We sell bathtubs and bathroom fittings to house builders and to owners who refit their bathrooms. Our customers want a framed sliding glass door that closes off a tub between two walls, so that the tub can be used as a shower.

1. It fits alcoves 1,780 to 1,830 mm wide, trimmed on site with hand tools. The tub rim has a flat at least 50 mm wide.
2. Its top edge stands 1,250 to 1,600 mm above the rim.
3. The bather can get in at either end, through a clear way at least 600 mm wide.
4. Bathrooms are narrow. In any position, nothing may reach more than 100 mm into the room from the middle of the door.
5. The shower head may be at either end. One stock of pieces must build both hands.
6. No holes in the tub. Walls may lean by 8 mm over the door's height, and the door must still close evenly against them.
7. No moving panel weighs more than 16 kg, so that one fitter can lift it.
8. A panel moves with 20 N or less and stays shut by itself.
9. A panel pushed at 1 m/s against any end of its travel stays on its runners, and nothing hard strikes.
10. The outside handle also takes towels. It carries 100 N anywhere along its length, hung or pulled.
11. With the door shut, shower water stays off the floor. Water that lands on the sill runs back into the tub.
12. Ten years of daily wet use and household cleaners, without rust stains.
13. Safety glazing to 16 CFR 1201, Category II.
14. 20,000 sets a year, at a factory cost of no more than 150 dollars a set, glass included.

## Design

**Two panels that pass each other**

A hinged leaf wide enough for the way in would swing far beyond the 100 mm allowed. One fixed pane and one slider would stay flat, but leave the way in at one end only. So I use two sliding panels, each 915 mm wide, half of the widest opening. Shut, their outer edges stand 25.5 mm off the walls, so they overlap by 51 mm in the 1,830 mm alcove.

The panel nearer the tub closes at the shower end, so spray passes over the overlap instead of into it.

**Hung from above**

Wheels at the bottom would run in the water, soap and hair on the sill. I hang the panels on rollers in a header instead, which leaves the sill free to drain. The price is a beam across the whole opening and some guidance at the feet.

**What 16 kg allows**

I set the height at 1,420 mm, with panel frames 1,338 mm high. Each pane is 862 x 1,285 mm. At 4 mm it weighs 0.862 x 1.285 x 4 x 2.5 = 11.1 kg, and frame and fittings add about 3 kg, so a panel weighs about 14 kg. With 5 mm glass it would be near 17 kg. A frameless 6 mm sheet of the panel's size weighs 18.4 kg. A door 1,600 mm high would use up nearly all of the limit even with 4 mm glass. So the glass is 4 mm tempered, with a frame to stiffen it and protect its edges.

**Load on one roller**

A panel puts about 68 N on each of its two rollers, which stand 775 mm apart. The worst towel load is 100 N at the handle's end, 437.5 mm from the panel's middle. The nearer roller then takes 100 x (437.5 + 387.5) / 775 = 106 N more, or about 175 N. I size the hangers and frame corners for 200 N.

**Frame corners without castings**

The cost aim argues against separate corner castings. Rails and stiles are 6063-T6 extrusions, 36 x 12 mm, mitred on their faces. Each rail has a screw port that runs on past the mitre and ends square against the stile's 2 mm back. One #6 stainless screw closes each corner. At 200 N, its core of about 2.6 mm carries 200 / 5.3 = 38 MPa in shear.

A soft glazing channel, bought on the reel, wraps the pane, so glass touches no metal and needs no holes.

**Rollers, height setting and header**

The top rail carries an upright fin. Each roller screw can move 40 mm along a slot that slopes 10 degrees, which gives 40 x sin 10° = 6.9 mm, or about 3.5 mm each way. With one roller up and the other down, the stile leans 6.9 / 775 x 1,338 = 12 mm over its height, enough for a wall that leans 8 mm.

The tyres are nylon, 22 mm across, moulded over sealed ball bearings. They run in rounded troughs 3.5 mm deep inside the header. A rib stops a roller that is lifted straight up after 3 mm, before it clears the trough. To hang a panel, the fitter tilts it and hooks it in under the rib.

The header is 76 mm high. I estimate its sag at about 1.5 mm under both panels.

**A header without screws**

Each wall jamb ends in a T. The header's ledges slide under the T and rest on the jamb's shoulders, and the walls stop the header endwise. The weight goes down the jambs to the rim, while three screws hold each jamb to its wall. The jamb is symmetric, so one piece serves both walls.

**The sill**

The track is bedded in silicone, so the tub is not drilled. Its floor falls 6 degrees toward the tub. Its room-side lip is 30 mm high and covers the outer panel's foot by 10 mm.

A nylon guide in the middle holds the inner panel between two fingers. The outer panel runs between one finger and a soft strip in the lip. Each has 0.5 mm of play a side.

**Stops, and room for fingers**

The inner panel has a finger pull on each face, and the outer panel has one behind its handle. A pull is 12 mm thick and the panels are 7 mm apart, so a pull must never go behind the other panel.

A clear TPE bumper on each jamb's middle screw does two jobs. Its slot narrows to 11 mm and grips the 12 mm stile of the shut panel. Its 60 mm block stops the other panel near the height of its centre of mass, with 30 mm left beside the pull. Where neither panel is shut, soft stops on the fins meet with the panels 55 mm out of line.

**The handle**

The towel bar is a 22 x 35 mm extrusion on two acrylic brackets, 30 mm off the stile. With 100 N at mid-span the moment is 100 x 875 / 4 = 21,900 N mm, and the stress about 27 MPa.

At a bracket, 100 N acts 41 mm off the stile and makes 4,100 N mm. The M5 screw clamps with about 800 N at 0.8 N m. Over half the 21.4 mm foot that resists 8,600 N mm, so the joint stays closed when new.

**Making 20,000 sets**

- Header, track, frame members and bar are extruded, sawn and anodised. This suits long pieces and lets the fitter trim header, track and strip. Rails and jambs are also routed, so notches and slots have round ends.
- Bumpers, stops, guide, tyres, spacers, brackets and pulls are injection moulded. The larger ones have draft, and the thick ones are cored.
- Hubs are turned from stainless hexagon bar. The bumper inserts are stamped from stainless strip.
- Glass, glazing channel, bearings, screws and anchors are bought.

**Order of assembly**

At the factory, the channel is wrapped round the pane, rails and then stiles are pressed on, and the corners and fin stops are screwed. Hubs are staked into their bearings and the strip is rolled into the track.

On site, the track is bedded first. The jambs slide into the header, and this frame is set over the track and screwed to the walls. The outer panel is hung, then bumpers and handle are fitted. The inner panel follows, with its pulls. To level a panel, the fitter takes it off, moves its rollers along their slots and hangs it again. For the outer panel, the inner one has to come off first. Then the guide is screwed to the track, and the seams are sealed.

**Check against the brief**

1. Alcove and rim: met. The track is 41.5 mm wide and the jambs 45 mm. At 1,780 mm the overlap grows to 101 mm and the travel drops from 804 to 754 mm.
2. Height: met, 1,420 mm.
3. Way in: met at either end, 744 mm between bumper and open panel, or 694 mm in the narrowest alcove. The bumper stands 55.5 mm out of the jamb into this way.
4. Reach into the room: met, 67.5 mm at the towel bar.
5. Both hands: met. The bumper turns over, the outer panel's pull moves to its other stile, and the inner panel is built with its stiles exchanged.
6. No holes in the tub: met. Leaning walls: met, up to 12 mm. The panel has to come off for each setting, since only 3.75 mm lie between its fin and the header's ledge, too little for a spanner 5 mm thick.
7. Panel mass: met, about 14 kg.
8. Moving force: to be tested. I estimate 1 to 2 N to roll and 6 to 8 N more to leave the bumper, which depends on the rubber. Away from the bumper, only friction holds a panel.
9. Hard pushes: missed where the two fin stops meet. They act far above the centres of mass, so the panels hop. I expect a roller to slip past its rib from about 0.6 m/s, and at 1 m/s it may stay on the trough's edge. The wall bumpers are to be tested at 1 m/s. Before release, the stops between the panels must move to near the height of the centres of mass, still leave room for fingers, and pass the same test. The model still has them on the fins.
10. Handle load: met for 100 N when new, not shown for ten years. It is no grab bar, and too much torque strips the acrylic threads. Acrylic also creeps, and the joint needs 4,100 / 10.7 = 383 N of its 800 N clamp. What is left after long use must be measured before release; if it is less, the brackets must be of metal, and so must the acrylic pull that one of their screws clamps.
11. Splash and drainage: to be tested.
12. Ten years of wet use: to be tested. Metal parts are anodised aluminium or stainless steel. The bearing rings are of 420, though, which can rust where 304 does not, so they must give way to a more rust-proof grade or to plastic bearings.
13. Safety glazing: to be tested, on the 4 mm pane.
14. Cost: not costed. Screw ports instead of corner castings, one jamb for both walls, thin glass and a header without screws serve it.

A deliberate lift and tilt also takes a panel off. The guide makes this harder, but the panels are not locked in. This hazard stays open: each panel needs a catch that only a tool can free, and the model has none yet.

design.py (build123d, millimetres) builds the pieces and their assembly, and ends with product, the parts list, where each made piece names the folder of its shop programs. Its other words: bodies: what moves as one, the first standing still; joins: how the copies of a body hold; joints: a tree, each at 0 in the pose drawn; after: joints that move first; lifts_off: kept on by its weight, or free to be pulled out; stops: copies that meet at the end of a range; order: each copy with the way it comes from, and how far; show: about six seconds of the product at work; stands: false if it is held, hung or bolted down; mounted: what a wall, door or bench holds; set: formed after fitting; carries: the load of its use; yearly: how many are made in a year; spec: the ratings, loads, sizes and flows of such a product; turn: leaves its place by turning; aside: pushed off its place meanwhile; tolerances: datums, sizes and fits that matter, by piece.

FILE: design.py
"""Framed sliding glass tub door: two panels that hang on rollers in a header and slide one behind the other."""
from math import cos, degrees, radians, tan

from build123d import *


# Opening: z = 0 is the tub's rim, -y the room
OPENING, HEIGHT = 1830, 1420
CUT_LENGTH = OPENING - 1.6  # header and track are cut 1/16 in short
WALL, EDGE_R = 1.5, 0.4  # of the aluminium sections, where no other thickness is named
DRAFT, FINE_DRAFT, ROOT_R = 1, 0.5, 0.8  # of mouldings

# Header, heights from its lower edge
HEADER_H, SKIRT_H, BEAD_H = 76, 25, 12
HEADER_W, BULGE_W, SKIRT_W, CREASE_W, WAIST_W, FOOT_W, MOUTH_W = 64, 70, 64, 56, 53, 60, 46  # widths
TROUGH_Y, TROUGH_Z, TROUGH_R, TROUGH_DEPTH, LEDGE_GAP, LEDGE_T = 19, 29, 4, 3.5, 27.5, 2.5  # roller ledges
FREE_LIFT, KEEPER_Y = 3, TROUGH_Y - 0.5  # a rib over each trough stops a lifted roller before it clears the lip
HEADER_Z = HEIGHT - HEADER_H

# Wall jambs
JAMB_W, JAMB_D, WEB_X = 45, 30, 12
WEB_FACE = WEB_X + WALL
SHOULDER_Z = HEADER_Z + TROUGH_Z - WALL
NOTCH, NECK_W, TEE_W, TEE_H = 6, 24, 32, 8  # T tab, with round notch ends for the cutter
JAMB_H = SHOULDER_Z + NOTCH + TEE_H
STUD_Z, FIXING_PITCH, FIXING_HOLE, RIB_PITCH = 700, 600, 4.5, 7  # for #8 screws
FIXINGS = [STUD_Z - FIXING_PITCH, STUD_Z, STUD_Z + FIXING_PITCH]

# Track, silencer and guide
TRACK_W, TRACK_H = 41.5, 30
FLOOR_Z, FLOOR_SLOPE, KNEE_R, LEG_T, LIP_T, LIP_H = 12.5, 6, 2.5, 3.5, 3.5, 8
GROOVE_Z, GROOVE_DEPTH, GROOVE_ROOT, GROOVE_MOUTH, SILENCER_PROUD = 26.5, 2, 4, 2.4, 1.25
BARB_W, BARB_DEPTH, NOSE_W, BULB_W = 3.1, 0.7, 1.6, 4.5  # the silencer is rolled into its groove from the face
GUIDE_L, GUIDE_T, FINGER_Z, GUIDE_PLAY, GUIDE_SCREW_Z = 90, 3, 32, 0.5, 4
NO6_PILOT, NO6_HOLE = 2.8, 3.8  # for #6 (ST3.5) tapping screws

# Panels
PANEL_H, FRAME_W = 1338, 36
PANEL_W = 915  # shut panels overlap by 51
FRAME_T, PANEL_GAP, CHANNEL = 12, 7, 12
PORT_V, PORT_MOUTH, TENON_W = 7, 1.6, 8.2  # corner screw port, from the outer edge; it runs on past the mitre as a tenon
PORT_R = NO6_PILOT / 2 + WALL
BACK_T, CHASE_W, CHASE_WEB = 2, 3, 2.5  # a stile's back, and the two webs between which the bar's or pull's screw runs
RAIL_L = PANEL_W - 2 * BACK_T  # over the tenons, and over the fin
CHASE_V = FRAME_W - CHANNEL - CHASE_WEB - CHASE_W / 2
GLASS_T, GASKET_BASE, GASKET_FLOOR, GASKET_SLOT, RIDGE_R, RIDGE_PITCH = 4, 2.5, 1.9, 4.6, 0.9, 5
GASKET_LIP, GASKET_W = 6, 11
PANEL_Y = (PANEL_GAP + FRAME_T) / 2
GLASS_INSET = FRAME_W - CHANNEL + GASKET_BASE

# Hanging fin and rollers
FIN_H, FIN_T, FIN_R, AXLE_UP, FIN_ROOT_H, FIN_ROOT_T = 37, 2, 10, 26, 13, 3.5
SLOT_L, SLOT_W, SLOT_SLOPE, SLOT_INSETS = 40, 4.5, 10, (70, 130)
TYRE_D, TYRE_W, TYRE_LIP = 22, 7, 0.6
BEARING_BORE, BEARING_D, BEARING_W = 8, 16, 5  # sealed 688 bearing
HUB_AF, HUB_HEX = 10, 5.5  # takes a combination spanner's 5 mm jaws between fin and tyre
HUB_COLLAR, HUB_COLLAR_D, HUB_THREAD, WASHER_T = 1, 9.6, 4, 0.8
RIM_D, RIM_H, RIM_BORE = 9.4, 0.6, 6.5  # the hub's rim, as staked over the inner ring
HUB_SEAT = HUB_HEX + HUB_COLLAR
JOURNAL_D = BEARING_BORE - 0.01  # a push fit in the 688's bore; the ring stands still, and the staked rim clamps it
FIN_FACE = TROUGH_Y - PANEL_Y - BEARING_W / 2 - HUB_SEAT  # from the panel's middle plane
AXLE_Z = HEADER_Z + TROUGH_Z + TYRE_D / 2
PANEL_Z = AXLE_Z - AXLE_UP - PANEL_H / 2

# A soft stop at the middle of each fin; where neither panel is shut, the two meet and keep each pull from the other panel
STOP_L, STOP_H, STOP_T, STOP_FLOOR, STOP_PITCH, STOP_BORE, STOP_WEB = 55, 17.5, 9.5, 3, 42, 7.4, 3
STOP_TOP, STOP_NOSE_H, STOP_RELIEF, STOP_CORE = 11.5, 10, 2, 2.5  # set back under its nose, so that the other panel passes at any height setting
STOP_UP = FIN_ROOT_H / 2

# Towel bar and finger pulls
BAR_Z, BAR_H, BRACKET_W, BRACKET_R = 635, 35, 15, 7
BAR_D, BAR_R, BAR_SLOT, STANDOFF = 22, 4, 15, 30
RING_H, RING_R, TONGUE_L, TONGUE_LAND, TONGUE_GRIP, CORE_WALL = 25, 2, 12, 3, 0.08, 2
BOSS_W, BAR_THREAD, BAR_THREAD_L, BAR_CORE, BAR_CORE_L, BAR_HOLE = 10, 5, 25, 4.2, 29, 5.5
PULL_W, PULL_H, PULL_T, PULL_R, PULL_WALL = 20, 24, 12, 4, 2  # clear finger cups
PULL_FLOOR, DISH_Z, PULL_BORE = 3, 6.3, 13  # a truss head lies under the dish, and spares the acrylic
DECAL_W, DECAL_H, DECAL_R, DECAL_T = 14, 18, 1.5, 0.2
BAR_L = PANEL_W - 2 * CHASE_V - BRACKET_W - 0.6  # cut short, so that the brackets always meet their holes
HOLE_X = BAR_Z - PANEL_Z  # along a stile
FOOT_X, RING_L = WALL + 0.3, STANDOFF - 0.4  # the bracket's foot seats on the stile; the ring only covers it

# End stops, measured from the jamb's web
BUMPER_W, BUMPER_H, BUMPER_BASE, LIP_X = 41.5, 30, 12, 24.5  # the base keeps a slammed panel's pull off the jamb's flange
BLOCK_L = 60  # the block stops the opening panel level with its centre of mass, a finger's width from the shut panel's pull
BLOCK_X = BUMPER_BASE + BLOCK_L
CELL_X, CELL_D, CELL_PITCH, CELL_ROWS, CELL_COUNT = 39, 7, 10.5, 9.5, 6  # two rows of cells, this far apart, core the block
RAMP_L, RAMP_W = 5, 2.5  # the block's end leads the shutting stile past it
BUMPER_SLOT, GRIP_X, GRIP_W, LEAD_W, TIP_T = 13.5, 18.5, 11, 15.5, 2  # the slot narrows to grip the shut stile, behind a lead-in
INSERT_W, INSERT_H, INSERT_T, INSERT_R, POCKET_BACK = 32, 24, 1, 4, 2.4
SPACER_D, SPACER_L, EYE_D, THROAT, KEY_MOUTH = 7, 3.5, 7.2, 6.75, 10  # the spacer springs oval in the throat, within its play on the screw
TRUSS_D, TRUSS_H, ANCHOR_L = 10, 2.5, 25  # head of the #8 wall screw, and its anchor

SHUT_X = OPENING / 2 - WEB_FACE - BUMPER_BASE - PANEL_W / 2  # middle of a shut panel
TRAVEL = 2 * SHUT_X - BLOCK_L
INNER_OPEN = 628


def header_section():
    with BuildSketch() as body:
        with BuildLine():
            Line((0, 0), (FOOT_W / 2, 0))
            ThreePointArc((FOOT_W / 2, 0), (BULGE_W / 2, SKIRT_H / 2), (SKIRT_W / 2, SKIRT_H))
            Line((SKIRT_W / 2, SKIRT_H), (CREASE_W / 2, SKIRT_H))
            ThreePointArc((CREASE_W / 2, SKIRT_H), (WAIST_W / 2, (SKIRT_H + HEADER_H - BEAD_H) / 2), (CREASE_W / 2, HEADER_H - BEAD_H))
            ThreePointArc((CREASE_W / 2, HEADER_H - BEAD_H), (HEADER_W / 2, HEADER_H - BEAD_H / 2), (WAIST_W / 2, HEADER_H))
            Line((WAIST_W / 2, HEADER_H), (0, HEADER_H))
            mirror(about=Plane.YZ)
        make_face()
    top, seat, keeper = TROUGH_Z + TROUGH_DEPTH, TROUGH_Z - WALL, TROUGH_Z + TYRE_D + FREE_LIFT
    with BuildSketch() as section:
        add(body.sketch)
        offset(body.sketch, -WALL, mode=Mode.SUBTRACT)
        Rectangle(MOUTH_W, 4 * WALL, mode=Mode.SUBTRACT)
        with BuildSketch(mode=Mode.PRIVATE) as ledge:
            Polygon((LEDGE_GAP / 2, top), (LEDGE_GAP / 2, top - LEDGE_T), (TROUGH_Y - TROUGH_R / 2, seat), (TROUGH_Y + TROUGH_R / 2, seat),
                    (WAIST_W / 2, top - LEDGE_T - 1), (WAIST_W / 2, top), align=None)
            with Locations((TROUGH_Y, TROUGH_Z + TROUGH_R)):
                Circle(TROUGH_R, mode=Mode.SUBTRACT)
            with Locations((KEEPER_Y, keeper)):
                Rectangle(WAIST_W / 2 - KEEPER_Y, WALL, align=Align.MIN)
            mirror(about=Plane.YZ)
        add(ledge.sketch)
        fillet([v for v in section.vertices() if v.Y < keeper + 2 * WALL and abs(v.X) < WAIST_W / 2 - 0.2], EDGE_R)
    return section.sketch


def make_header():
    with BuildPart() as header:
        with BuildSketch(Plane.YZ):
            add(header_section())
        extrude(amount=CUT_LENGTH / 2, both=True)
    return header.part


def jamb_section():
    with BuildSketch() as section:
        with Locations((WEB_X, 0)):
            Rectangle(WALL, JAMB_W, align=(Align.MIN, Align.CENTER))
        with GridLocations(0, JAMB_W - WALL, 1, 2):
            Rectangle(JAMB_D, WALL, align=(Align.MIN, Align.CENTER))
        with GridLocations(0, RIB_PITCH, 1, 2):  # ribs back the web where the screws pull on it
            Rectangle(WEB_FACE, WALL, align=(Align.MIN, Align.CENTER))
        fillet(section.vertices(), EDGE_R)
    return section.sketch


def make_wall_jamb():
    with BuildPart() as jamb:
        extrude(jamb_section(), JAMB_H)
        with BuildSketch(Plane.YZ):  # T tab, and room for the track's lip on either side
            with Locations((TEE_W / 2, SHOULDER_Z)):
                Rectangle(JAMB_W, NOTCH + TEE_H, align=Align.MIN)
            with Locations((NECK_W / 2, SHOULDER_Z)):
                SlotOverall(JAMB_W, NOTCH, align=Align.MIN)
            with Locations(((JAMB_W - NOTCH) / 2 - WALL, 0)):
                SlotCenterToCenter(2 * TRACK_H, NOTCH, rotation=90)
            mirror(about=Plane.YZ)
            Rectangle(JAMB_W - 2 * WALL - NOTCH, 2 * FLOOR_Z)
        extrude(amount=JAMB_D, mode=Mode.SUBTRACT)
        with Locations(*[Plane.YZ.offset(WEB_FACE) * Pos(0, z) for z in FIXINGS]):
            Hole(FIXING_HOLE / 2)
    return jamb.part


def floor_outline(up=0, out=0):
    """What lies under the track's sloping floor and behind its inner leg, grown upward and toward the tub."""
    high = FLOOR_Z + up / cos(radians(FLOOR_SLOPE))
    low = high - (TRACK_W + out) * tan(radians(FLOOR_SLOPE))
    with BuildSketch() as outline:
        Polygon((-TRACK_W / 2, 0), (TRACK_W / 2 + out, 0), (TRACK_W / 2 + out, low), (-TRACK_W / 2, high), align=None)
        fillet(outline.vertices().group_by(Axis.X)[-1].sort_by(Axis.Y)[-1], KNEE_R + up)
    return outline.sketch


def dovetail():
    """The silencer's groove, from its root through the lip's face."""
    root, y = GROOVE_ROOT / 2, LIP_T - GROOVE_DEPTH - TRACK_W / 2
    tip = root - LIP_T * (GROOVE_ROOT - GROOVE_MOUTH) / 2 / GROOVE_DEPTH
    with BuildSketch() as wedge:
        Polygon((y, GROOVE_Z - root), (y + LIP_T, GROOVE_Z - tip), (y + LIP_T, GROOVE_Z + tip), (y, GROOVE_Z + root), align=None)
        fillet(wedge.vertices(), EDGE_R)
    return wedge.sketch


def track_section():
    with BuildSketch() as section:
        add(floor_outline())
        add(floor_outline(-WALL, -LEG_T), mode=Mode.SUBTRACT)
        with Locations((-TRACK_W / 2, TRACK_H)):
            Rectangle(WALL, TRACK_H, align=(Align.MIN, Align.MAX))
            Rectangle(LIP_T, LIP_H, align=(Align.MIN, Align.MAX))
        fillet([v for v in section.vertices() if v.X < 0 or v.Y < WALL], EDGE_R)
        add(dovetail(), mode=Mode.SUBTRACT)
    return section.sketch


def make_track():
    with BuildPart() as track:
        with BuildSketch(Plane.YZ):
            add(track_section())
        extrude(amount=CUT_LENGTH / 2, both=True)
        with Locations(Pos(0, TRACK_W / 2, GUIDE_SCREW_Z) * Rot(-90, 0, 0)):
            Hole(NO6_PILOT / 2, LEG_T + WALL)
    return track.part


def silencer_section():
    """A bulb on the lip's face, with an arrowhead that springs open behind the groove's mouth."""
    nose = 0.1 - GROOVE_DEPTH
    with BuildSketch() as section:
        with Locations((LIP_T - TRACK_W / 2, GROOVE_Z)):
            Ellipse(SILENCER_PROUD, BULB_W / 2)
            Rectangle(LIP_T, BULB_W, align=(Align.MAX, Align.CENTER), mode=Mode.SUBTRACT)
            Polygon((0, GROOVE_MOUTH / 2), (-BARB_DEPTH, BARB_W / 2), (nose, NOSE_W / 2),
                    (nose, -NOSE_W / 2), (-BARB_DEPTH, -BARB_W / 2), (0, -GROOVE_MOUTH / 2), align=None)
    return section.sketch


def make_silencer():
    with BuildPart() as silencer:
        with BuildSketch(Plane.YZ):
            add(silencer_section())
        extrude(amount=CUT_LENGTH / 2, both=True)
    return silencer.part


def make_guide():
    with BuildPart() as guide:
        with BuildSketch(Plane.YZ) as section:
            add(floor_outline(GUIDE_T, GUIDE_T))  # saddle on the track's floor, under the inner panel only
            with Locations((-GUIDE_T / 2, 0.3)):
                Rectangle(TRACK_W, TRACK_H, align=Align.MIN, mode=Mode.INTERSECT)
            with Locations((0, FINGER_Z), (2 * PANEL_Y, FINGER_Z)):  # a finger on either side of the inner panel
                Rectangle(GUIDE_T, FINGER_Z - GUIDE_SCREW_Z, align=(Align.CENTER, Align.MAX))
                SlotOverall(PANEL_GAP - 2 * GUIDE_PLAY, GUIDE_T)
            add(floor_outline(), mode=Mode.SUBTRACT)
            fillet([v for e in section.edges().filter_by(Axis.Y) if e.length > FLOOR_Z for v in e.vertices() if v.X > 0 or v.Y > FLOOR_Z], ROOT_R)
        extrude(amount=GUIDE_L / 2, both=True, taper=FINE_DRAFT)
        with Locations(Pos(0, TRACK_W / 2 + GUIDE_T, GUIDE_SCREW_Z) * Rot(-90, 0, 0)):
            Hole(NO6_HOLE / 2, 2 * GUIDE_T)
    return guide.part


# Frame members lie along x, with the panel's outer edge at y = 0 and its middle plane at z = 0.
def glass_channel():
    """Two faces and the web that the gasket seats on."""
    with BuildSketch() as section:
        with GridLocations(0, FRAME_T - WALL, 1, 2):
            Rectangle(FRAME_W, WALL, align=(Align.MIN, Align.CENTER))
        with Locations((FRAME_W - CHANNEL, 0)):
            Rectangle(WALL, FRAME_T, align=(Align.MAX, Align.CENTER))
    return section.sketch


def stile_section():
    with BuildSketch() as section:
        add(glass_channel())
        Rectangle(BACK_T, FRAME_T, align=(Align.MIN, Align.CENTER))
        with Locations((CHASE_V, 0)), GridLocations(CHASE_W + CHASE_WEB, 0, 2, 1):
            Rectangle(CHASE_WEB, FRAME_T)
        fillet([v for v in section.vertices() if v.X < FRAME_W - CHANNEL or v.X > FRAME_W - WALL], EDGE_R)
    return section.sketch


def port_section(width):
    """The corner screw's port, on its web."""
    with BuildSketch() as section:
        with Locations((PORT_V, 0)):
            Rectangle(WALL, width)
            Circle(PORT_R)
            Circle(NO6_PILOT / 2, mode=Mode.SUBTRACT)
            Rectangle(PORT_V, PORT_MOUTH, align=(Align.MAX, Align.CENTER), mode=Mode.SUBTRACT)
    return section.sketch


def rail_section(fin=False):
    with BuildSketch() as section:
        add([glass_channel(), port_section(FRAME_T)])
        if fin:  # it jogs in from one face, and its root is thick enough for the stop's screws
            back, root = FIN_FACE - FIN_T, FIN_FACE - FIN_ROOT_T
            Polygon((WALL, -FRAME_T / 2), (WALL, FIN_FACE), (-FIN_H, FIN_FACE), (-FIN_H, back), (-FIN_ROOT_H - WALL, back),
                    (-FIN_ROOT_H, root), (0, root), (0, -FRAME_T / 2), align=None)
        fillet([v for v in section.vertices() if v.X < 2 * WALL or v.X > FRAME_W - WALL], EDGE_R)
    return section.sketch


def gasket_section():
    """Soft U strip; only its ridges are squeezed by the glass, so that they have room to spread."""
    with BuildSketch() as section:
        with Locations((FRAME_W, 0)):
            Rectangle(CHANNEL, FRAME_T - 2 * WALL, align=(Align.MAX, Align.CENTER))
            Ellipse(GASKET_LIP, GASKET_W / 2)
            with GridLocations(0, FRAME_T, 1, 2):
                Rectangle(CHANNEL, 2 * WALL, align=(Align.MAX, Align.CENTER), mode=Mode.SUBTRACT)
        with Locations((FRAME_W - CHANNEL + GASKET_FLOOR, 0)):
            Rectangle(FRAME_W, GASKET_SLOT, align=(Align.MIN, Align.CENTER), mode=Mode.SUBTRACT)
            Circle(RIDGE_R)
        with Locations((FRAME_W - WALL, 0)), GridLocations(RIDGE_PITCH, GASKET_SLOT, 3, 2):
            Circle(RIDGE_R)
        fillet(section.vertices().group_by(Axis.X)[-1], EDGE_R)
    return section.sketch


def mitred(section, length):
    with BuildPart() as member:
        with BuildSketch(Plane.YZ):
            add(section)
        extrude(amount=length / 2, both=True)
        for side in (-1, 1):
            split(bisect_by=Plane((side * length / 2, 0, 0), z_dir=(side, 1, 0)), keep=Keep.BOTTOM)
    return member.part


def tenoned_rail(section):
    """The faces are mitred; the port ends square on the stile's back, so the screw has no gap to cross and nothing wedges."""
    with BuildPart() as rail:
        add(mitred(section, PANEL_W))
        with BuildSketch(Plane.YZ):
            add(port_section(TENON_W))
        extrude(amount=RAIL_L / 2, both=True)
    return rail.part


def make_bottom_rail():
    return tenoned_rail(rail_section())


def make_top_rail():
    with BuildPart() as rail:
        add(tenoned_rail(rail_section(fin=True)))
        with BuildSketch():
            with Locations((0, -FIN_H)):
                RectangleRounded(RAIL_L, 2 * (FIN_H + FRAME_W), FIN_R, align=(Align.CENTER, Align.MIN))
            for side in (-1, 1):
                with Locations(*[(side * (PANEL_W / 2 - inset), -AXLE_UP) for inset in SLOT_INSETS]):
                    SlotCenterToCenter(SLOT_L, SLOT_W, rotation=-side * SLOT_SLOPE, mode=Mode.SUBTRACT)
        extrude(amount=FRAME_T, both=True, mode=Mode.INTERSECT)
        with Locations((0, -STOP_UP, FIN_FACE)), GridLocations(STOP_PITCH, 0, 2, 1):
            Hole(NO6_PILOT / 2)
    return rail.part


def make_plain_stile():
    with BuildPart() as stile:
        add(mitred(stile_section(), PANEL_H))
        with Locations(Plane.XZ), GridLocations(PANEL_H - 2 * PORT_V, 0, 2, 1):
            Hole(NO6_HOLE / 2, 2 * BACK_T)
    return stile.part


def make_bar_stile():
    with BuildPart() as stile:
        add(make_plain_stile())
        with Locations((HOLE_X, CHASE_V, FRAME_T / 2)):
            Hole(BAR_HOLE / 2)
    return stile.part


def make_panel_stop():
    """Its screws lie on the x axis, its nose toward +y."""
    with BuildPart() as stop:
        with BuildSketch(), Locations((0, STOP_TOP - STOP_H / 2)):
            RectangleRounded(STOP_L, STOP_H, 2)
        extrude(amount=STOP_T, taper=FINE_DRAFT)
        with Locations((0, STOP_TOP - STOP_NOSE_H, STOP_T)):  # relief for the other panel's rail
            Box(STOP_L, STOP_H, STOP_RELIEF, align=(Align.CENTER, Align.MAX, Align.MAX), mode=Mode.SUBTRACT)
        with BuildSketch(Plane.XY.offset(STOP_T)):  # a hollow between the screws' counterbores, and one along the nose
            SlotOverall(STOP_PITCH - STOP_BORE - 2 * STOP_WEB, STOP_BORE)
            with GridLocations(STOP_PITCH, 0, 2, 1):
                Circle(STOP_BORE / 2)
            with Locations((0, STOP_TOP - STOP_WEB - STOP_CORE / 2)):
                SlotOverall(STOP_L - 2 * STOP_WEB, STOP_CORE)
        extrude(amount=STOP_FLOOR - STOP_T, taper=FINE_DRAFT, mode=Mode.SUBTRACT)
        with GridLocations(STOP_PITCH, 0, 2, 1):
            Hole(NO6_HOLE / 2)
    return stop.part


def make_roller_hub(rim_d=RIM_D, rim_h=RIM_H):
    with BuildPart() as hub:
        with BuildSketch():
            RegularPolygon(HUB_AF / 2, 6, major_radius=False)
        extrude(amount=HUB_HEX)
        Cylinder(HUB_COLLAR_D / 2, HUB_SEAT, align=(Align.CENTER, Align.CENTER, Align.MIN))
        Cylinder(JOURNAL_D / 2, HUB_SEAT + BEARING_W, align=(Align.CENTER, Align.CENTER, Align.MIN))
        with Locations((0, 0, HUB_SEAT + BEARING_W)):
            Cylinder(rim_d / 2, rim_h, align=(Align.CENTER, Align.CENTER, Align.MIN))
            CounterSinkHole(HUB_THREAD / 2, RIM_BORE / 2, counter_sink_angle=118)
    return hub.part


def make_roller_tyre():
    with BuildPart() as tyre:
        with BuildSketch(Plane.XZ):
            SlotOverall(TYRE_D, TYRE_W)
            Rectangle(BEARING_D, BEARING_W, mode=Mode.SUBTRACT)
            Rectangle(BEARING_D - 2 * TYRE_LIP, TYRE_W, mode=Mode.SUBTRACT)
            split(bisect_by=Plane.YZ)
        revolve(axis=Axis.Z)
    return tyre.part


def bar_section():
    with BuildSketch() as section:
        RectangleRounded(BAR_D, BAR_H, BAR_R)
        offset(amount=-WALL, mode=Mode.SUBTRACT)
        Rectangle(BAR_SLOT, BAR_H, align=(Align.CENTER, Align.MAX), mode=Mode.SUBTRACT)
        fillet(section.vertices().group_by(Axis.Y)[0] + section.vertices().group_by(Axis.Y)[1], EDGE_R)
    return section.sketch


def make_towel_bar():
    with BuildPart() as bar:
        with BuildSketch(Plane.YZ):
            add(bar_section())
        extrude(amount=BAR_L / 2, both=True)
    return bar.part

def make_trim_ring():
    with BuildPart() as ring:
        with BuildSketch():
            RectangleRounded(BRACKET_W, RING_H, RING_R)
            offset(amount=-WALL, mode=Mode.SUBTRACT)
        extrude(amount=RING_L)
    return ring.part


def make_bar_bracket(thread=BAR_THREAD):
    """An elbow: the bar's end meets it at x = 0, the stile at y = 0."""
    middle, foot_h = STANDOFF + BAR_D / 2, RING_H - 2 * FOOT_X
    tongue_d, tongue_h = BAR_D - 2 * WALL + TONGUE_GRIP, BAR_H - 2 * WALL + TONGUE_GRIP
    with BuildPart() as bracket:
        with BuildSketch(Plane.YZ), Locations((middle, 0)):  # head
            Rectangle(BAR_D, BAR_H)
        extrude(amount=BRACKET_W, taper=FINE_DRAFT)
        fillet(bracket.faces().sort_by(Axis.X)[-1].edges().filter_by(Axis.Y), BRACKET_R)
        front = bracket.faces().sort_by(Axis.Y)[-1]
        fillet(front.edges().sort_by(Axis.X)[1:], BAR_R)
        with BuildSketch(Plane.YZ.offset(FOOT_X)), Locations((STANDOFF / 2, 0)):  # foot, cut square where it seats
            Rectangle(STANDOFF + 1, foot_h)
        extrude(amount=BRACKET_W - 2 * FOOT_X, taper=FINE_DRAFT)
        split(bisect_by=Plane.XZ, keep=Keep.BOTTOM)
        fillet(bracket.edges().filter_by(Axis.Y).filter_by(lambda e: e.length > BAR_D).group_by(Axis.X)[-1], RING_R / 2)
        with BuildSketch(Plane.YZ), Locations((middle, 0)):  # tongue
            RectangleRounded(tongue_d, tongue_h, BAR_R - WALL + TONGUE_GRIP / 2)
        extrude(amount=-TONGUE_LAND)
        extrude(bracket.faces().sort_by(Axis.X)[0], TONGUE_L - TONGUE_LAND, taper=DRAFT)
        with BuildSketch(Plane.YZ.offset(-TONGUE_L)), Locations((middle, 0)):  # core of tongue and head
            RectangleRounded(tongue_d - 2 * CORE_WALL, tongue_h - 2 * CORE_WALL, 1.5)
        extrude(amount=TONGUE_L + BRACKET_W - CORE_WALL - WALL, taper=FINE_DRAFT, mode=Mode.SUBTRACT)
        fillet(bracket.edges(Select.LAST).group_by(Axis.X)[-1], ROOT_R)
        with BuildSketch(Plane.YZ.offset(FOOT_X)) as core:  # cores of the foot; the screw's boss runs between them up to the head
            with Locations((STANDOFF, 0)):
                Rectangle(STANDOFF - CORE_WALL, foot_h - 2 * CORE_WALL, align=(Align.MAX, Align.CENTER))
            Rectangle(2 * STANDOFF, BOSS_W, mode=Mode.SUBTRACT)
            fillet(core.vertices(), 1.5)
        extrude(amount=BRACKET_W - 2 * FOOT_X - CORE_WALL, taper=DRAFT, mode=Mode.SUBTRACT)
        fillet(bracket.edges(Select.LAST).group_by(Axis.X)[-1], ROOT_R)
        with Locations(Plane.XZ), Locations((BRACKET_W / 2, 0)):
            Hole(BAR_CORE / 2, BAR_CORE_L)
            Hole(thread / 2, BAR_THREAD_L)
    return bracket.part


def make_finger_pull():
    with BuildPart() as pull:
        with BuildSketch():
            RectangleRounded(PULL_W, PULL_H, PULL_R)
        extrude(amount=PULL_T, taper=DRAFT)
        with BuildSketch(Plane.XY.offset(PULL_T)):  # dish
            RectangleRounded(PULL_W - 2 * PULL_WALL, PULL_H - 2 * PULL_WALL, PULL_R - PULL_WALL)
        extrude(amount=DISH_Z - PULL_T, taper=DRAFT, mode=Mode.SUBTRACT)
        edges = pull.edges().filter_by(Plane.XY).group_by(Axis.Z)
        fillet(edges[1] + edges[2], ROOT_R)
        with BuildSketch(Plane.XY.offset(DISH_Z)):
            Circle(PULL_BORE / 2)
        extrude(amount=PULL_FLOOR - DISH_Z, taper=DRAFT, mode=Mode.SUBTRACT)
        fillet(pull.edges(Select.LAST).sort_by(Axis.Z)[0], ROOT_R / 2)
        Hole(BAR_HOLE / 2)
    return pull.part


def make_decal():
    with BuildPart() as decal:
        with BuildSketch():
            RectangleRounded(DECAL_W, DECAL_H, DECAL_R)
        extrude(amount=DECAL_T)
    return decal.part


def insert_pocket(length=BUMPER_W):
    """The bumper's slit, open to one side; the wall behind it carries the insert under a knock."""
    with BuildPart() as pocket:
        with BuildSketch(Plane.XZ.offset(-INSERT_W / 2 - 0.1)):
            with Locations((POCKET_BACK, 0)):
                Rectangle(INSERT_T + 0.2, INSERT_H + 0.2, align=(Align.MIN, Align.CENTER))
        extrude(amount=length, taper=-FINE_DRAFT)
    return pocket.part


def stud_way():
    """The way in for the stud; it runs through, so that the bumper turns over for a shower head on the left."""
    with BuildPart() as way:
        with BuildSketch(Plane.XY.offset(-BUMPER_H / 2)):
            Rectangle(2 * (SPACER_L + TRUSS_H + 0.7), TRUSS_D + 1.5)
        extrude(amount=BUMPER_H, taper=FINE_DRAFT)
    return way.part


def block_cells():
    """The cells run through the bumper's block, and drain; they leave three straight walls to take the blow."""
    with BuildPart() as cells:
        with BuildSketch(Plane.XY.offset(-BUMPER_H / 2)):
            with Locations((CELL_X, PANEL_Y)), GridLocations(CELL_PITCH, CELL_ROWS, CELL_COUNT, 2):
                Circle(CELL_D / 2)
        extrude(amount=BUMPER_H, taper=FINE_DRAFT)
    return cells.part


def make_bumper():
    """Its back lies on the jamb's web at x = 0, with the stud on the x axis."""
    near, far = -PANEL_Y + LEAD_W / 2, BUMPER_W / 2
    flank = [(BUMPER_BASE, BUMPER_SLOT / 2), (GRIP_X, GRIP_W / 2), (LIP_X, LEAD_W / 2)]
    nose = [(BLOCK_X - RAMP_L, near), (BLOCK_X, near + RAMP_W), (BLOCK_X, far - RAMP_W), (BLOCK_X - RAMP_L, far)]
    with BuildPart() as bumper:
        with BuildSketch(Plane.XY.offset(-BUMPER_H / 2)):  # the slot lies between a springy lip and the block
            Polygon((0, -far), (BUMPER_BASE, -far), (LIP_X, near - LEAD_W - TIP_T), *[(x, -PANEL_Y - y) for x, y in reversed(flank)],
                    *[(x, y - PANEL_Y) for x, y in flank], *nose, (0, far), align=None)
        extrude(amount=BUMPER_H, taper=FINE_DRAFT)
        fillet(bumper.edges().filter_by(lambda e: e.center().Z > 1 - BUMPER_H / 2), ROOT_R)
        add([block_cells(), stud_way(), insert_pocket()], mode=Mode.SUBTRACT)
    return bumper.part


def keyhole_outline():
    """The slot that leads from the insert's lower edge to its eye."""
    with BuildSketch() as slot:
        Circle(EYE_D / 2)
        Polygon((THROAT / 2, 0), (THROAT / 2, -EYE_D / 2), (KEY_MOUTH / 2, -INSERT_H / 2), (-KEY_MOUTH / 2, -INSERT_H / 2),
                (-THROAT / 2, -EYE_D / 2), (-THROAT / 2, 0), align=None)
    return slot.sketch


def make_bumper_insert():
    with BuildPart() as insert:
        with BuildSketch() as outline:
            RectangleRounded(INSERT_W, INSERT_H, INSERT_R)
            add(keyhole_outline(), mode=Mode.SUBTRACT)
            fillet([v for v in outline.vertices() if abs(v.X) < KEY_MOUTH and v.Y < -1], 1.5)
        extrude(amount=INSERT_T)
    return insert.part


def make_spacer():
    with BuildPart() as spacer:
        Cylinder(SPACER_D / 2, SPACER_L, align=(Align.CENTER, Align.CENTER, Align.MIN))
        Hole(FIXING_HOLE / 2)
    return spacer.part


# Bought parts
def make_pane():
    with BuildPart() as pane:
        Box(PANEL_W - 2 * GLASS_INSET, PANEL_H - 2 * GLASS_INSET, GLASS_T)
    return pane.part


def make_gasket():
    """One length of glazing channel, wrapped round the pane; it runs unbroken round the corners, and its ends meet at the top."""
    level, upright = (mitred(gasket_section(), length) for length in (PANEL_W, PANEL_H))
    with BuildPart() as gasket:
        with PolarLocations(0, 2):
            add([Pos(0, -PANEL_H / 2) * level, Rot(0, 0, 90) * Pos(0, -PANEL_W / 2) * upright])
    return gasket.part


def screw(d, length, head_d, head_h, point=0.5):
    with BuildPart() as part:
        with BuildSketch(Plane.XZ):
            with BuildLine():
                Polyline((head_d / 4, head_h), (0, head_h), (0, -length), (max(d / 2 - point, d / 10), -length), (d / 2, point - length),
                         (d / 2, 0), (head_d / 2, 0), (head_d / 2, head_h / 4))
                RadiusArc((head_d / 4, head_h), (head_d / 2, head_h / 4), head_d / 2)
            make_face()
        revolve(axis=Axis.Z)
    return part.part


def make_roller_screw():
    with BuildPart() as part:
        with BuildSketch():
            RegularPolygon(3.5, 6, major_radius=False)
        extrude(amount=2.8)
        Cylinder(HUB_THREAD / 2, 10, align=(Align.CENTER, Align.CENTER, Align.MAX))
    return part.part


def make_sleeve_nut():
    with BuildPart() as part:
        add(screw(5, 16, 10, TRUSS_H, point=0.1))
        with Locations(Pos(0, 0, -16) * Rot(180, 0, 0)):
            Hole(2, 13)
    return part.part


def sleeve(outside, bore, length):
    with BuildPart() as part:
        Cylinder(outside / 2, length, align=(Align.CENTER, Align.CENTER, Align.MIN))
        Hole(bore / 2)
    return part.part


if __name__ == "__main__":
    jamb, spacer, insert, bumper = make_wall_jamb(), make_spacer(), make_bumper_insert(), make_bumper()
    top_rail, bottom_rail, bar_stile, pane = make_top_rail(), make_bottom_rail(), make_bar_stile(), make_pane()
    gasket, stop, hub, tyre = make_gasket(), make_panel_stop(), make_roller_hub(), make_roller_tyre()
    bracket, trim_ring, pull, decal = make_bar_bracket(), make_trim_ring(), make_finger_pull(), make_decal()
    anchor, inner_ring, outer_ring = sleeve(4.8, 3.2, ANCHOR_L), sleeve(10.6, BEARING_BORE, BEARING_W), sleeve(BEARING_D, 11, BEARING_W)
    wall_screw = screw(4.2, 38, TRUSS_D, TRUSS_H, point=3)
    corner_screw, short_screw = (screw(3.5, length, 6.6, 2.9, point=2.8) for length in (25, 9.5))
    roller_screw, washer, bar_screw = make_roller_screw(), sleeve(9, 4.3, WASHER_T), screw(BAR_THREAD, 35, 11.6, 3.1)

    walls = [Rot(0, 0, turn) * Pos(-OPENING / 2, 0, 0) for turn in (0, 180)]
    fixings = [(wall * Pos(WEB_FACE, 0, z) * Rot(90, 90, 0), z) for wall in walls for z in FIXINGS]
    studs = [wall * Pos(WEB_FACE, 0, STUD_Z) for wall in walls]
    # A panel's own z points away from the other panel, and its -x to the wall at which it shuts.
    outer = Pos(-SHUT_X, -PANEL_Y, PANEL_Z) * Rot(90, 0, 0)
    inner = Pos(SHUT_X - INNER_OPEN, PANEL_Y, PANEL_Z) * Rot(0, 0, 180) * Rot(90, 0, 0)
    panels = [outer, inner]
    bottom, top = Pos(0, -PANEL_H / 2), Rot(0, 0, 180) * Pos(0, -PANEL_H / 2)
    centre_side = Rot(0, 0, 90) * Pos(0, -PANEL_W / 2)
    wall_side = Rot(0, 180, 0) * centre_side
    corners = [panel * side * Pos(end * (PANEL_H / 2 - PORT_V), 0) * Rot(90, 0, 0)
               for panel in panels for side in (wall_side, centre_side) for end in (-1, 1)]
    axles = [panel * Pos(side * (PANEL_W / 2 - SLOT_INSETS[0]), PANEL_H / 2 + AXLE_UP, FIN_FACE) for panel in panels for side in (-1, 1)]
    stops = [panel * Pos(0, PANEL_H / 2 + STOP_UP, FIN_FACE - FIN_ROOT_T) * Rot(0, 180, 0) for panel in panels]
    bar_feet = [outer * Pos(0, HOLE_X, FRAME_T / 2) * Rot(0, 0, turn) * Pos(PANEL_W / 2 - CHASE_V, 0) for turn in (180, 0)]
    bar_backs = [foot * Pos(0, 0, -FRAME_T) * Rot(180, 0, 0) for foot in bar_feet]
    # One pull behind the bar, and two back to back on the inner panel
    pulls = [bar_backs[0], *[inner * Pos(CHASE_V - PANEL_W / 2, HOLE_X) * Rot(turn, 0, 0) * Pos(0, 0, FRAME_T / 2) for turn in (0, 180)]]

    assembly = Compound(children=[
        Pos(0, 0, HEADER_Z) * make_header(),  # Header
        *[wall * jamb for wall in walls],  # Wall jamb
        Pos(0, 0, 0) * make_track(),  # Track
        Pos(0, 0, 0) * make_silencer(),  # Silencer
        Pos(0, 0, 0) * make_guide(),  # Guide
        Pos(0, TRACK_W / 2 + GUIDE_T, GUIDE_SCREW_Z) * Rot(-90, 0, 0) * short_screw,  # Guide screw
        *[place * Pos(0, 0, -WEB_FACE) * Rot(180, 0, 0) * anchor for place, z in fixings],  # Wall anchor
        *[place * Pos(0, 0, SPACER_L if z == STUD_Z else 0) * wall_screw for place, z in fixings],  # Wall screw
        *[stud * Rot(90, 90, 0) * spacer for stud in studs],  # Spacer
        *[stud * Pos(SPACER_L - INSERT_T, 0, 0) * Rot(90, 90, 0) * insert for stud in studs],  # Bumper insert
        *[stud * bumper for stud in studs],  # Bumper
        *[panel * pane for panel in panels],  # Pane
        *[panel * gasket for panel in panels],  # Gasket
        *[panel * top * top_rail for panel in panels],  # Top rail
        *[panel * bottom * bottom_rail for panel in panels],  # Bottom rail
        *[place * bar_stile for place in (outer * wall_side, outer * centre_side, inner * wall_side)],  # Bar stile
        inner * centre_side * make_plain_stile(),  # Plain stile
        *[corner * corner_screw for corner in corners],  # Corner screw
        *[place * stop for place in stops],  # Panel stop
        *[place * Pos(side * STOP_PITCH / 2, 0, STOP_FLOOR) * short_screw for place in stops for side in (-1, 1)],  # Stop screw
        *[axle * hub for axle in axles],  # Roller hub
        *[axle * Pos(0, 0, HUB_SEAT) * inner_ring for axle in axles],  # Bearing inner ring
        *[axle * Pos(0, 0, HUB_SEAT) * outer_ring for axle in axles],  # Bearing outer ring
        *[axle * Pos(0, 0, HUB_SEAT + BEARING_W / 2) * tyre for axle in axles],  # Roller tyre
        *[axle * Pos(0, 0, -FIN_T - WASHER_T) * washer for axle in axles],  # Roller washer
        *[axle * Pos(0, 0, -FIN_T - WASHER_T) * Rot(180, 0, 0) * roller_screw for axle in axles],  # Roller screw
        Pos(-SHUT_X, -PANEL_Y - FRAME_T / 2 - STANDOFF - BAR_D / 2, BAR_Z) * make_towel_bar(),  # Towel bar
        *[foot * Pos(-BRACKET_W / 2, 0) * Rot(90, 0, 0) * bracket for foot in bar_feet],  # Bar bracket
        *[foot * trim_ring for foot in bar_feet],  # Trim ring
        *[place * pull for place in pulls],  # Finger pull
        *[place * Pos(0, 0, DISH_Z) * decal for place in pulls],  # Decal
        *[place * bar_screw for place in (pulls[0] * Pos(0, 0, PULL_FLOOR), bar_backs[1])],  # Bar screw
        pulls[1] * Pos(0, 0, PULL_FLOOR) * screw(4, 12, 9.4, TRUSS_H),  # Pull screw
        pulls[2] * Pos(0, 0, PULL_FLOOR) * make_sleeve_nut(),  # Sleeve nut
    ])


def copies(name, *numbers):
    return [f"{name}-{n}" for n in numbers]


def made(folder, material, finish):
    return {"folder": folder, "material": material, "finish": finish}


def stainless(name, **more):
    return {"bought": name, "material": "stainless steel 304", "finish": "stainless steel", **more}


def thread(d, pitch, end, start=0, male=True):
    return [{"male": male, "d": d, "pitch": pitch, "from": [0, 0, -start], "to": [0, 0, -end]}]


def rollers(p):
    return 2 * p - 1, 2 * p


def stiles(p):
    return copies("Bar stile", 1, 2) if p == 1 else ["Bar stile-3", "Plain stile-1"]


def panel_steps(p, toward_wall, outward):
    """Panel p is glazed on the bench and gets its rollers."""
    a, b = rollers(p)
    wall, centre, up, down = [toward_wall, 0, 0], [-toward_wall, 0, 0], [0, 0, 1], [0, 0, -1]
    ways = {f"Bottom rail-{p}": down, f"Top rail-{p}": up, stiles(p)[0]: wall, stiles(p)[1]: centre}
    return [{"put": [f"Pane-{p}"]}, {"put": [f"Gasket-{p}"], "in_place": "wound"},
            *[{"put": [name], "from": way, "travel": 60} for name, way in ways.items()],
            {"put": copies("Corner screw", 4 * p - 3, 4 * p - 2), "from": wall, "travel": 30},
            {"put": copies("Corner screw", 4 * p - 1, 4 * p), "from": centre, "travel": 30},
            *[{"put": names, "from": [0, -outward, 0], "travel": 15} for names in ([f"Panel stop-{p}"], copies("Stop screw", a, b))],
            {"put": copies("@roller", a, b), "from": [0, outward, 0], "travel": 20},
            *[{"put": copies(name, a, b), "from": [0, -outward, 0], "travel": 15} for name in ("Roller washer", "Roller screw")]]


def panel_body(p):
    singles = ("Pane", "Gasket", "Top rail", "Bottom rail", "Panel stop")
    pairs = ("Stop screw", "Roller hub", "Bearing inner ring", "Roller washer", "Roller screw")
    return [*[f"{name}-{p}" for name in singles], *[f"{name}-{n}" for name in pairs for n in rollers(p)],
            *stiles(p), *copies("Corner screw", *range(4 * p - 3, 4 * p + 1))]


def slide(p, x):
    """Panel p rolls to x."""
    return {"move": {PANELS[p][0]: x, **{f"wheel {n}": degrees(2 * x / TYRE_D) for n in rollers(p)}}, "seconds": 1.5}


ALUMINIUM, SATIN = "aluminium 6063-T6", "aluminium"
PANELS = {1: ("outer", -SHUT_X, -1), 2: ("inner", SHUT_X - INNER_OPEN, 1)}  # name, x of its middle, side in y
AXLES = {n: (f"{name} panel", [x + side * end * (PANEL_W / 2 - SLOT_INSETS[0]), side * TROUGH_Y, AXLE_Z])
         for p, (name, x, side) in PANELS.items() for n, end in zip(rollers(p), (1, -1))}
ROLLERS = {n: [f"Roller tyre-{n}", f"Bearing outer ring-{n}"] for n in AXLES}
PULL_STILES = {1: "Bar stile-1", 2: "Bar stile-3", 3: "Bar stile-3"}
# A panel is raised between the ledges with its foot toward the tub, hooked in slantwise under the keeper rib, and swung upright.
OUTER_TILT, INNER_TILT, TREAD_Z = 1, 8, HEADER_Z + TROUGH_Z + TYRE_W / 2

product = {
    "name": "Framed sliding glass tub and shower door",
    "yearly": 20000,
    "pieces": {
        "Header": made("header", ALUMINIUM, SATIN),
        "Wall jamb": made("jamb", ALUMINIUM, SATIN),
        "Track": made("track", ALUMINIUM, SATIN),
        "Top rail": made("top_rail", ALUMINIUM, SATIN),
        "Bottom rail": made("bottom_rail", ALUMINIUM, SATIN),
        "Bar stile": made("bar_stile", ALUMINIUM, SATIN),
        "Plain stile": made("plain_stile", ALUMINIUM, SATIN),
        "Towel bar": made("towel_bar", ALUMINIUM, SATIN),
        "Trim ring": made("trim_ring", ALUMINIUM, SATIN),
        "Panel stop": made("panel_stop", "TPE", "light grey plastic"),
        "Gasket": {"bought": "vinyl glazing channel from the reel, for 4 mm glass in a 9 mm groove", "material": "TPE", "finish": "light grey plastic"},
        "Silencer": made("silencer", "TPE", "light grey plastic"),
        "Bumper": made("bumper", "TPE", "clear"),
        "Bumper insert": made("insert", "stainless steel 304", "stainless steel"),
        "Spacer": made("spacer", "PA6", "white plastic"),
        "Guide": made("guide", "PA6", "white plastic"),
        "Roller tyre": made("tyre", "PA6", "white plastic"),
        "Roller hub": {**made("hub", "stainless steel 304", "stainless steel"), "set": True},
        "Bar bracket": made("bracket", "acrylic", "clear"),
        "Finger pull": made("finger_pull", "acrylic", "clear"),
        "Decal": made("decal", "PET", "light grey plastic"),
        "Pane": {"bought": "tempered safety glass 4 mm, seamed edges", "material": "glass", "finish": "clear"},
        "Bearing inner ring": stainless("BEARING 688", material="stainless steel 420"),
        "Bearing outer ring": stainless("BEARING 688", material="stainless steel 420"),
        "Wall anchor": {"bought": "wall anchor 3/16 x 1 in", "material": "PA6", "finish": "white plastic"},
        "Wall screw": stainless("truss head tapping screw #8 x 1 1/2 in", threads=thread(4.2, -1.4, 38)),
        "Guide screw": stainless("TAPPING 3.5x9.5"),
        "Stop screw": stainless("TAPPING 3.5x9.5"),
        "Corner screw": stainless("TAPPING 3.5x25"),
        "Roller washer": stainless("ISO7089 M4"),
        "Roller screw": stainless("ISO4017 M4x10 with thread-locking patch"),
        "Bar screw": stainless("truss head screw M5x35", threads=thread(BAR_THREAD, 0.8, 35)),
        "Pull screw": stainless("truss head screw M4x12", threads=thread(4, 0.7, 12)),
        "Sleeve nut": stainless("truss head sleeve nut M4, barrel 5 x 16", threads=thread(4, 0.7, 3, start=16, male=False)),
    },
    "stands": False,
    # The walls hold the jambs by the anchors, and stop the header endwise; the track is bedded in silicone on the tub
    "mounted": copies("Wall jamb", 1, 2),
    "bodies": {
        "frame": ["Header-1"],
        "outer panel": [*panel_body(1), "Towel bar-1", "Finger pull-1", "Decal-1",
                        *copies("Bar bracket", 1, 2), *copies("Trim ring", 1, 2), *copies("Bar screw", 1, 2)],
        "inner panel": [*panel_body(2), *copies("Finger pull", 2, 3), *copies("Decal", 2, 3), "Pull screw-1", "Sleeve nut-1"],
        **{f"roller {n}": names for n, names in ROLLERS.items()},
    },
    "joins": [
        ["Silencer-1", "Track-1", "snap"],
        *[[f"Roller hub-{n}", f"Bearing inner ring-{n}", "stake"] for n in AXLES],
        *[[f"Roller tyre-{n}", f"Bearing outer ring-{n}", "overmould"] for n in AXLES],
        *[[f"Bar bracket-{n}", "Towel bar-1", "press"] for n in (1, 2)],  # a sprung push fit; the shoulders keep the bar
        *[[f"Finger pull-{n}", stile, "glue"] for n, stile in PULL_STILES.items()],  # transfer tape keeps a pull from turning on its one screw
        *[[f"Decal-{n}", f"Finger pull-{n}", "glue"] for n in PULL_STILES],
        *[[f"Bumper insert-{n}", f"Spacer-{n}", "snap"] for n in (1, 2)],
    ],
    "joints": [
        {"name": "outer", "type": "slide", "on": "frame", "moves": "outer panel", "at": AXLES[1][1], "axis": [1, 0, 0],
         "range": [0, TRAVEL], "after": {"inner": INNER_OPEN}, "lifts_off": True},
        {"name": "inner", "type": "slide", "on": "frame", "moves": "inner panel", "at": AXLES[3][1], "axis": [1, 0, 0],
         "range": [INNER_OPEN - TRAVEL, INNER_OPEN], "lifts_off": True},
        *[{"name": f"wheel {n}", "type": "hinge", "on": name, "moves": f"roller {n}", "at": at, "axis": [0, 1, 0]} for n, (name, at) in AXLES.items()],
    ],
    "stops": [
        {"joint": "outer", "at": 0, "between": ["Bar stile-1", "Bumper-1"]},
        {"joint": "outer", "at": TRAVEL, "between": ["Bar stile-2", "Bumper-2"]},
        {"joint": "inner", "at": INNER_OPEN, "between": ["Bar stile-3", "Bumper-2"]},
        {"joint": "inner", "at": INNER_OPEN - TRAVEL, "between": ["Plain stile-1", "Bumper-1"]},
    ],
    "order": [
        {"group": "sill", "steps": [{"put": ["Track-1"]}, {"put": ["Silencer-1"], "from": [0, 1, 0], "travel": 10}]},
        {"put": ["@sill"]},
        {"put": copies("Wall anchor", 1, 2, 3), "from": [1, 0, 0], "travel": 30},
        {"put": copies("Wall anchor", 4, 5, 6), "from": [-1, 0, 0], "travel": 30},
        {"group": "frame", "steps": [{"put": ["Header-1"]}, {"put": ["Wall jamb-1"], "from": [-1, 0, 0], "travel": 40},
                                     {"put": ["Wall jamb-2"], "from": [1, 0, 0], "travel": 40}]},
        {"put": ["@frame"], "path": [[0, 0, 30], [0, -100, 0]]},
        *[step for n, way in ((1, [1, 0, 0]), (2, [-1, 0, 0])) for step in (
            {"put": [f"Spacer-{n}"], "from": way, "travel": 25},
            {"put": copies("Wall screw", 3 * n - 2, 3 * n - 1, 3 * n), "from": way, "travel": 60})],

        *[{"group": f"roller-{n}", "steps": [  # the tyre is not pushed on but moulded in place
            {"put": [f"Bearing inner ring-{n}", f"Bearing outer ring-{n}"]}, {"put": [f"Roller tyre-{n}"], "from": [0, 1, 0], "travel": 10},
            {"put": [f"Roller hub-{n}"], "from": [0, -at[1] / TROUGH_Y, 0], "travel": 15}]} for n, (name, at) in AXLES.items()],
        {"group": "outer panel", "steps": panel_steps(1, -1, -1)},
        {"group": "inner panel", "steps": panel_steps(2, 1, 1)},
        {"put": ["@outer panel"], "turn": {"at": [0, -TROUGH_Y, TREAD_Z], "axis": [1, 0, 0], "angle": OUTER_TILT},
         "path": [[100, 0, 0], [0, 0, 2.2], [0, 3, 1.5], [0, 6.2, 0], [0, 0, -10], [0, 8, 0], [0, 0, -50], [0, 100, 0]]},
        *[{"group": f"stop-{n}", "steps": [{"put": [f"Bumper-{n}"]}, {"put": [f"Bumper insert-{n}"], "from": [0, side, 0], "travel": 40}]}
          for n, side in ((1, -1), (2, 1))],
        {"put": ["@stop-1"], "path": [[0, 0, 30], [40, 0, 0], [0, 60, 0]],  # with the outer panel rolled aside
         "aside": {name: [100, 0, 0] for name in (*panel_body(1), *ROLLERS[1], *ROLLERS[2])}},
        {"put": ["@stop-2"], "path": [[0, 0, 30], [-40, 0, 0]]},
        {"group": "bar", "steps": [{"put": ["Towel bar-1"]},
                                   {"put": ["Bar bracket-1"], "from": [-1, 0, 0], "travel": 20}, {"put": ["Bar bracket-2"], "from": [1, 0, 0], "travel": 20},
                                   {"put": copies("Trim ring", 1, 2), "from": [0, 1, 0], "travel": 35}]},
        {"put": ["@bar"], "from": [0, -1, 0], "travel": 30},
        {"put": ["Finger pull-1"], "from": [0, 1, 0], "travel": 30},
        {"put": copies("Bar screw", 1, 2), "from": [0, 1, 0], "travel": 40},
        {"put": ["@inner panel"], "turn": {"at": [0, TROUGH_Y, TREAD_Z], "axis": [1, 0, 0], "angle": INNER_TILT},
         "path": [[400, 0, 0], [0, 0, 2.2], [0, -3, 1.5], [0, -6.8, 0], [0, 70 * tan(radians(INNER_TILT)), -70], [0, 100, 0]]},
        *[{"put": [name], "from": [0, side, 0], "travel": 30} for name, side in
          (("Finger pull-2", 1), ("Finger pull-3", -1), ("Sleeve nut-1", -1), ("Pull screw-1", 1), ("Decal-1", 1), ("Decal-2", 1), ("Decal-3", -1))],
        {"put": ["Guide-1"], "path": [[350, 0, 0], [0, 60, 0]]},
        {"put": ["Guide screw-1"], "from": [0, 1, 0], "travel": 15},
    ],
    "tolerances": {"Roller hub": {"general": "ISO 2768-mK", "datums": [[HUB_AF / 3, 0, 0]],
                                  "features": [{"at": [JOURNAL_D / 2, 0, HUB_SEAT + BEARING_W / 2], "size": "js7"}]}},
    "carries": [{"on": ["Towel bar-1"], "newtons": 100}],
    "show": [slide(2, INNER_OPEN), slide(1, TRAVEL), slide(1, 0), slide(2, 0)],
    "spec": {"size": [OPENING + 2 * ANCHOR_L, None, HEIGHT], "use": "wet",
             "loads": [{"on": f"Bottom rail-{p}", "newtons": 2 * 200, "way": [0, 0, -1]} for p in PANELS]},  # 200 N a roller, through the frame's corners
}
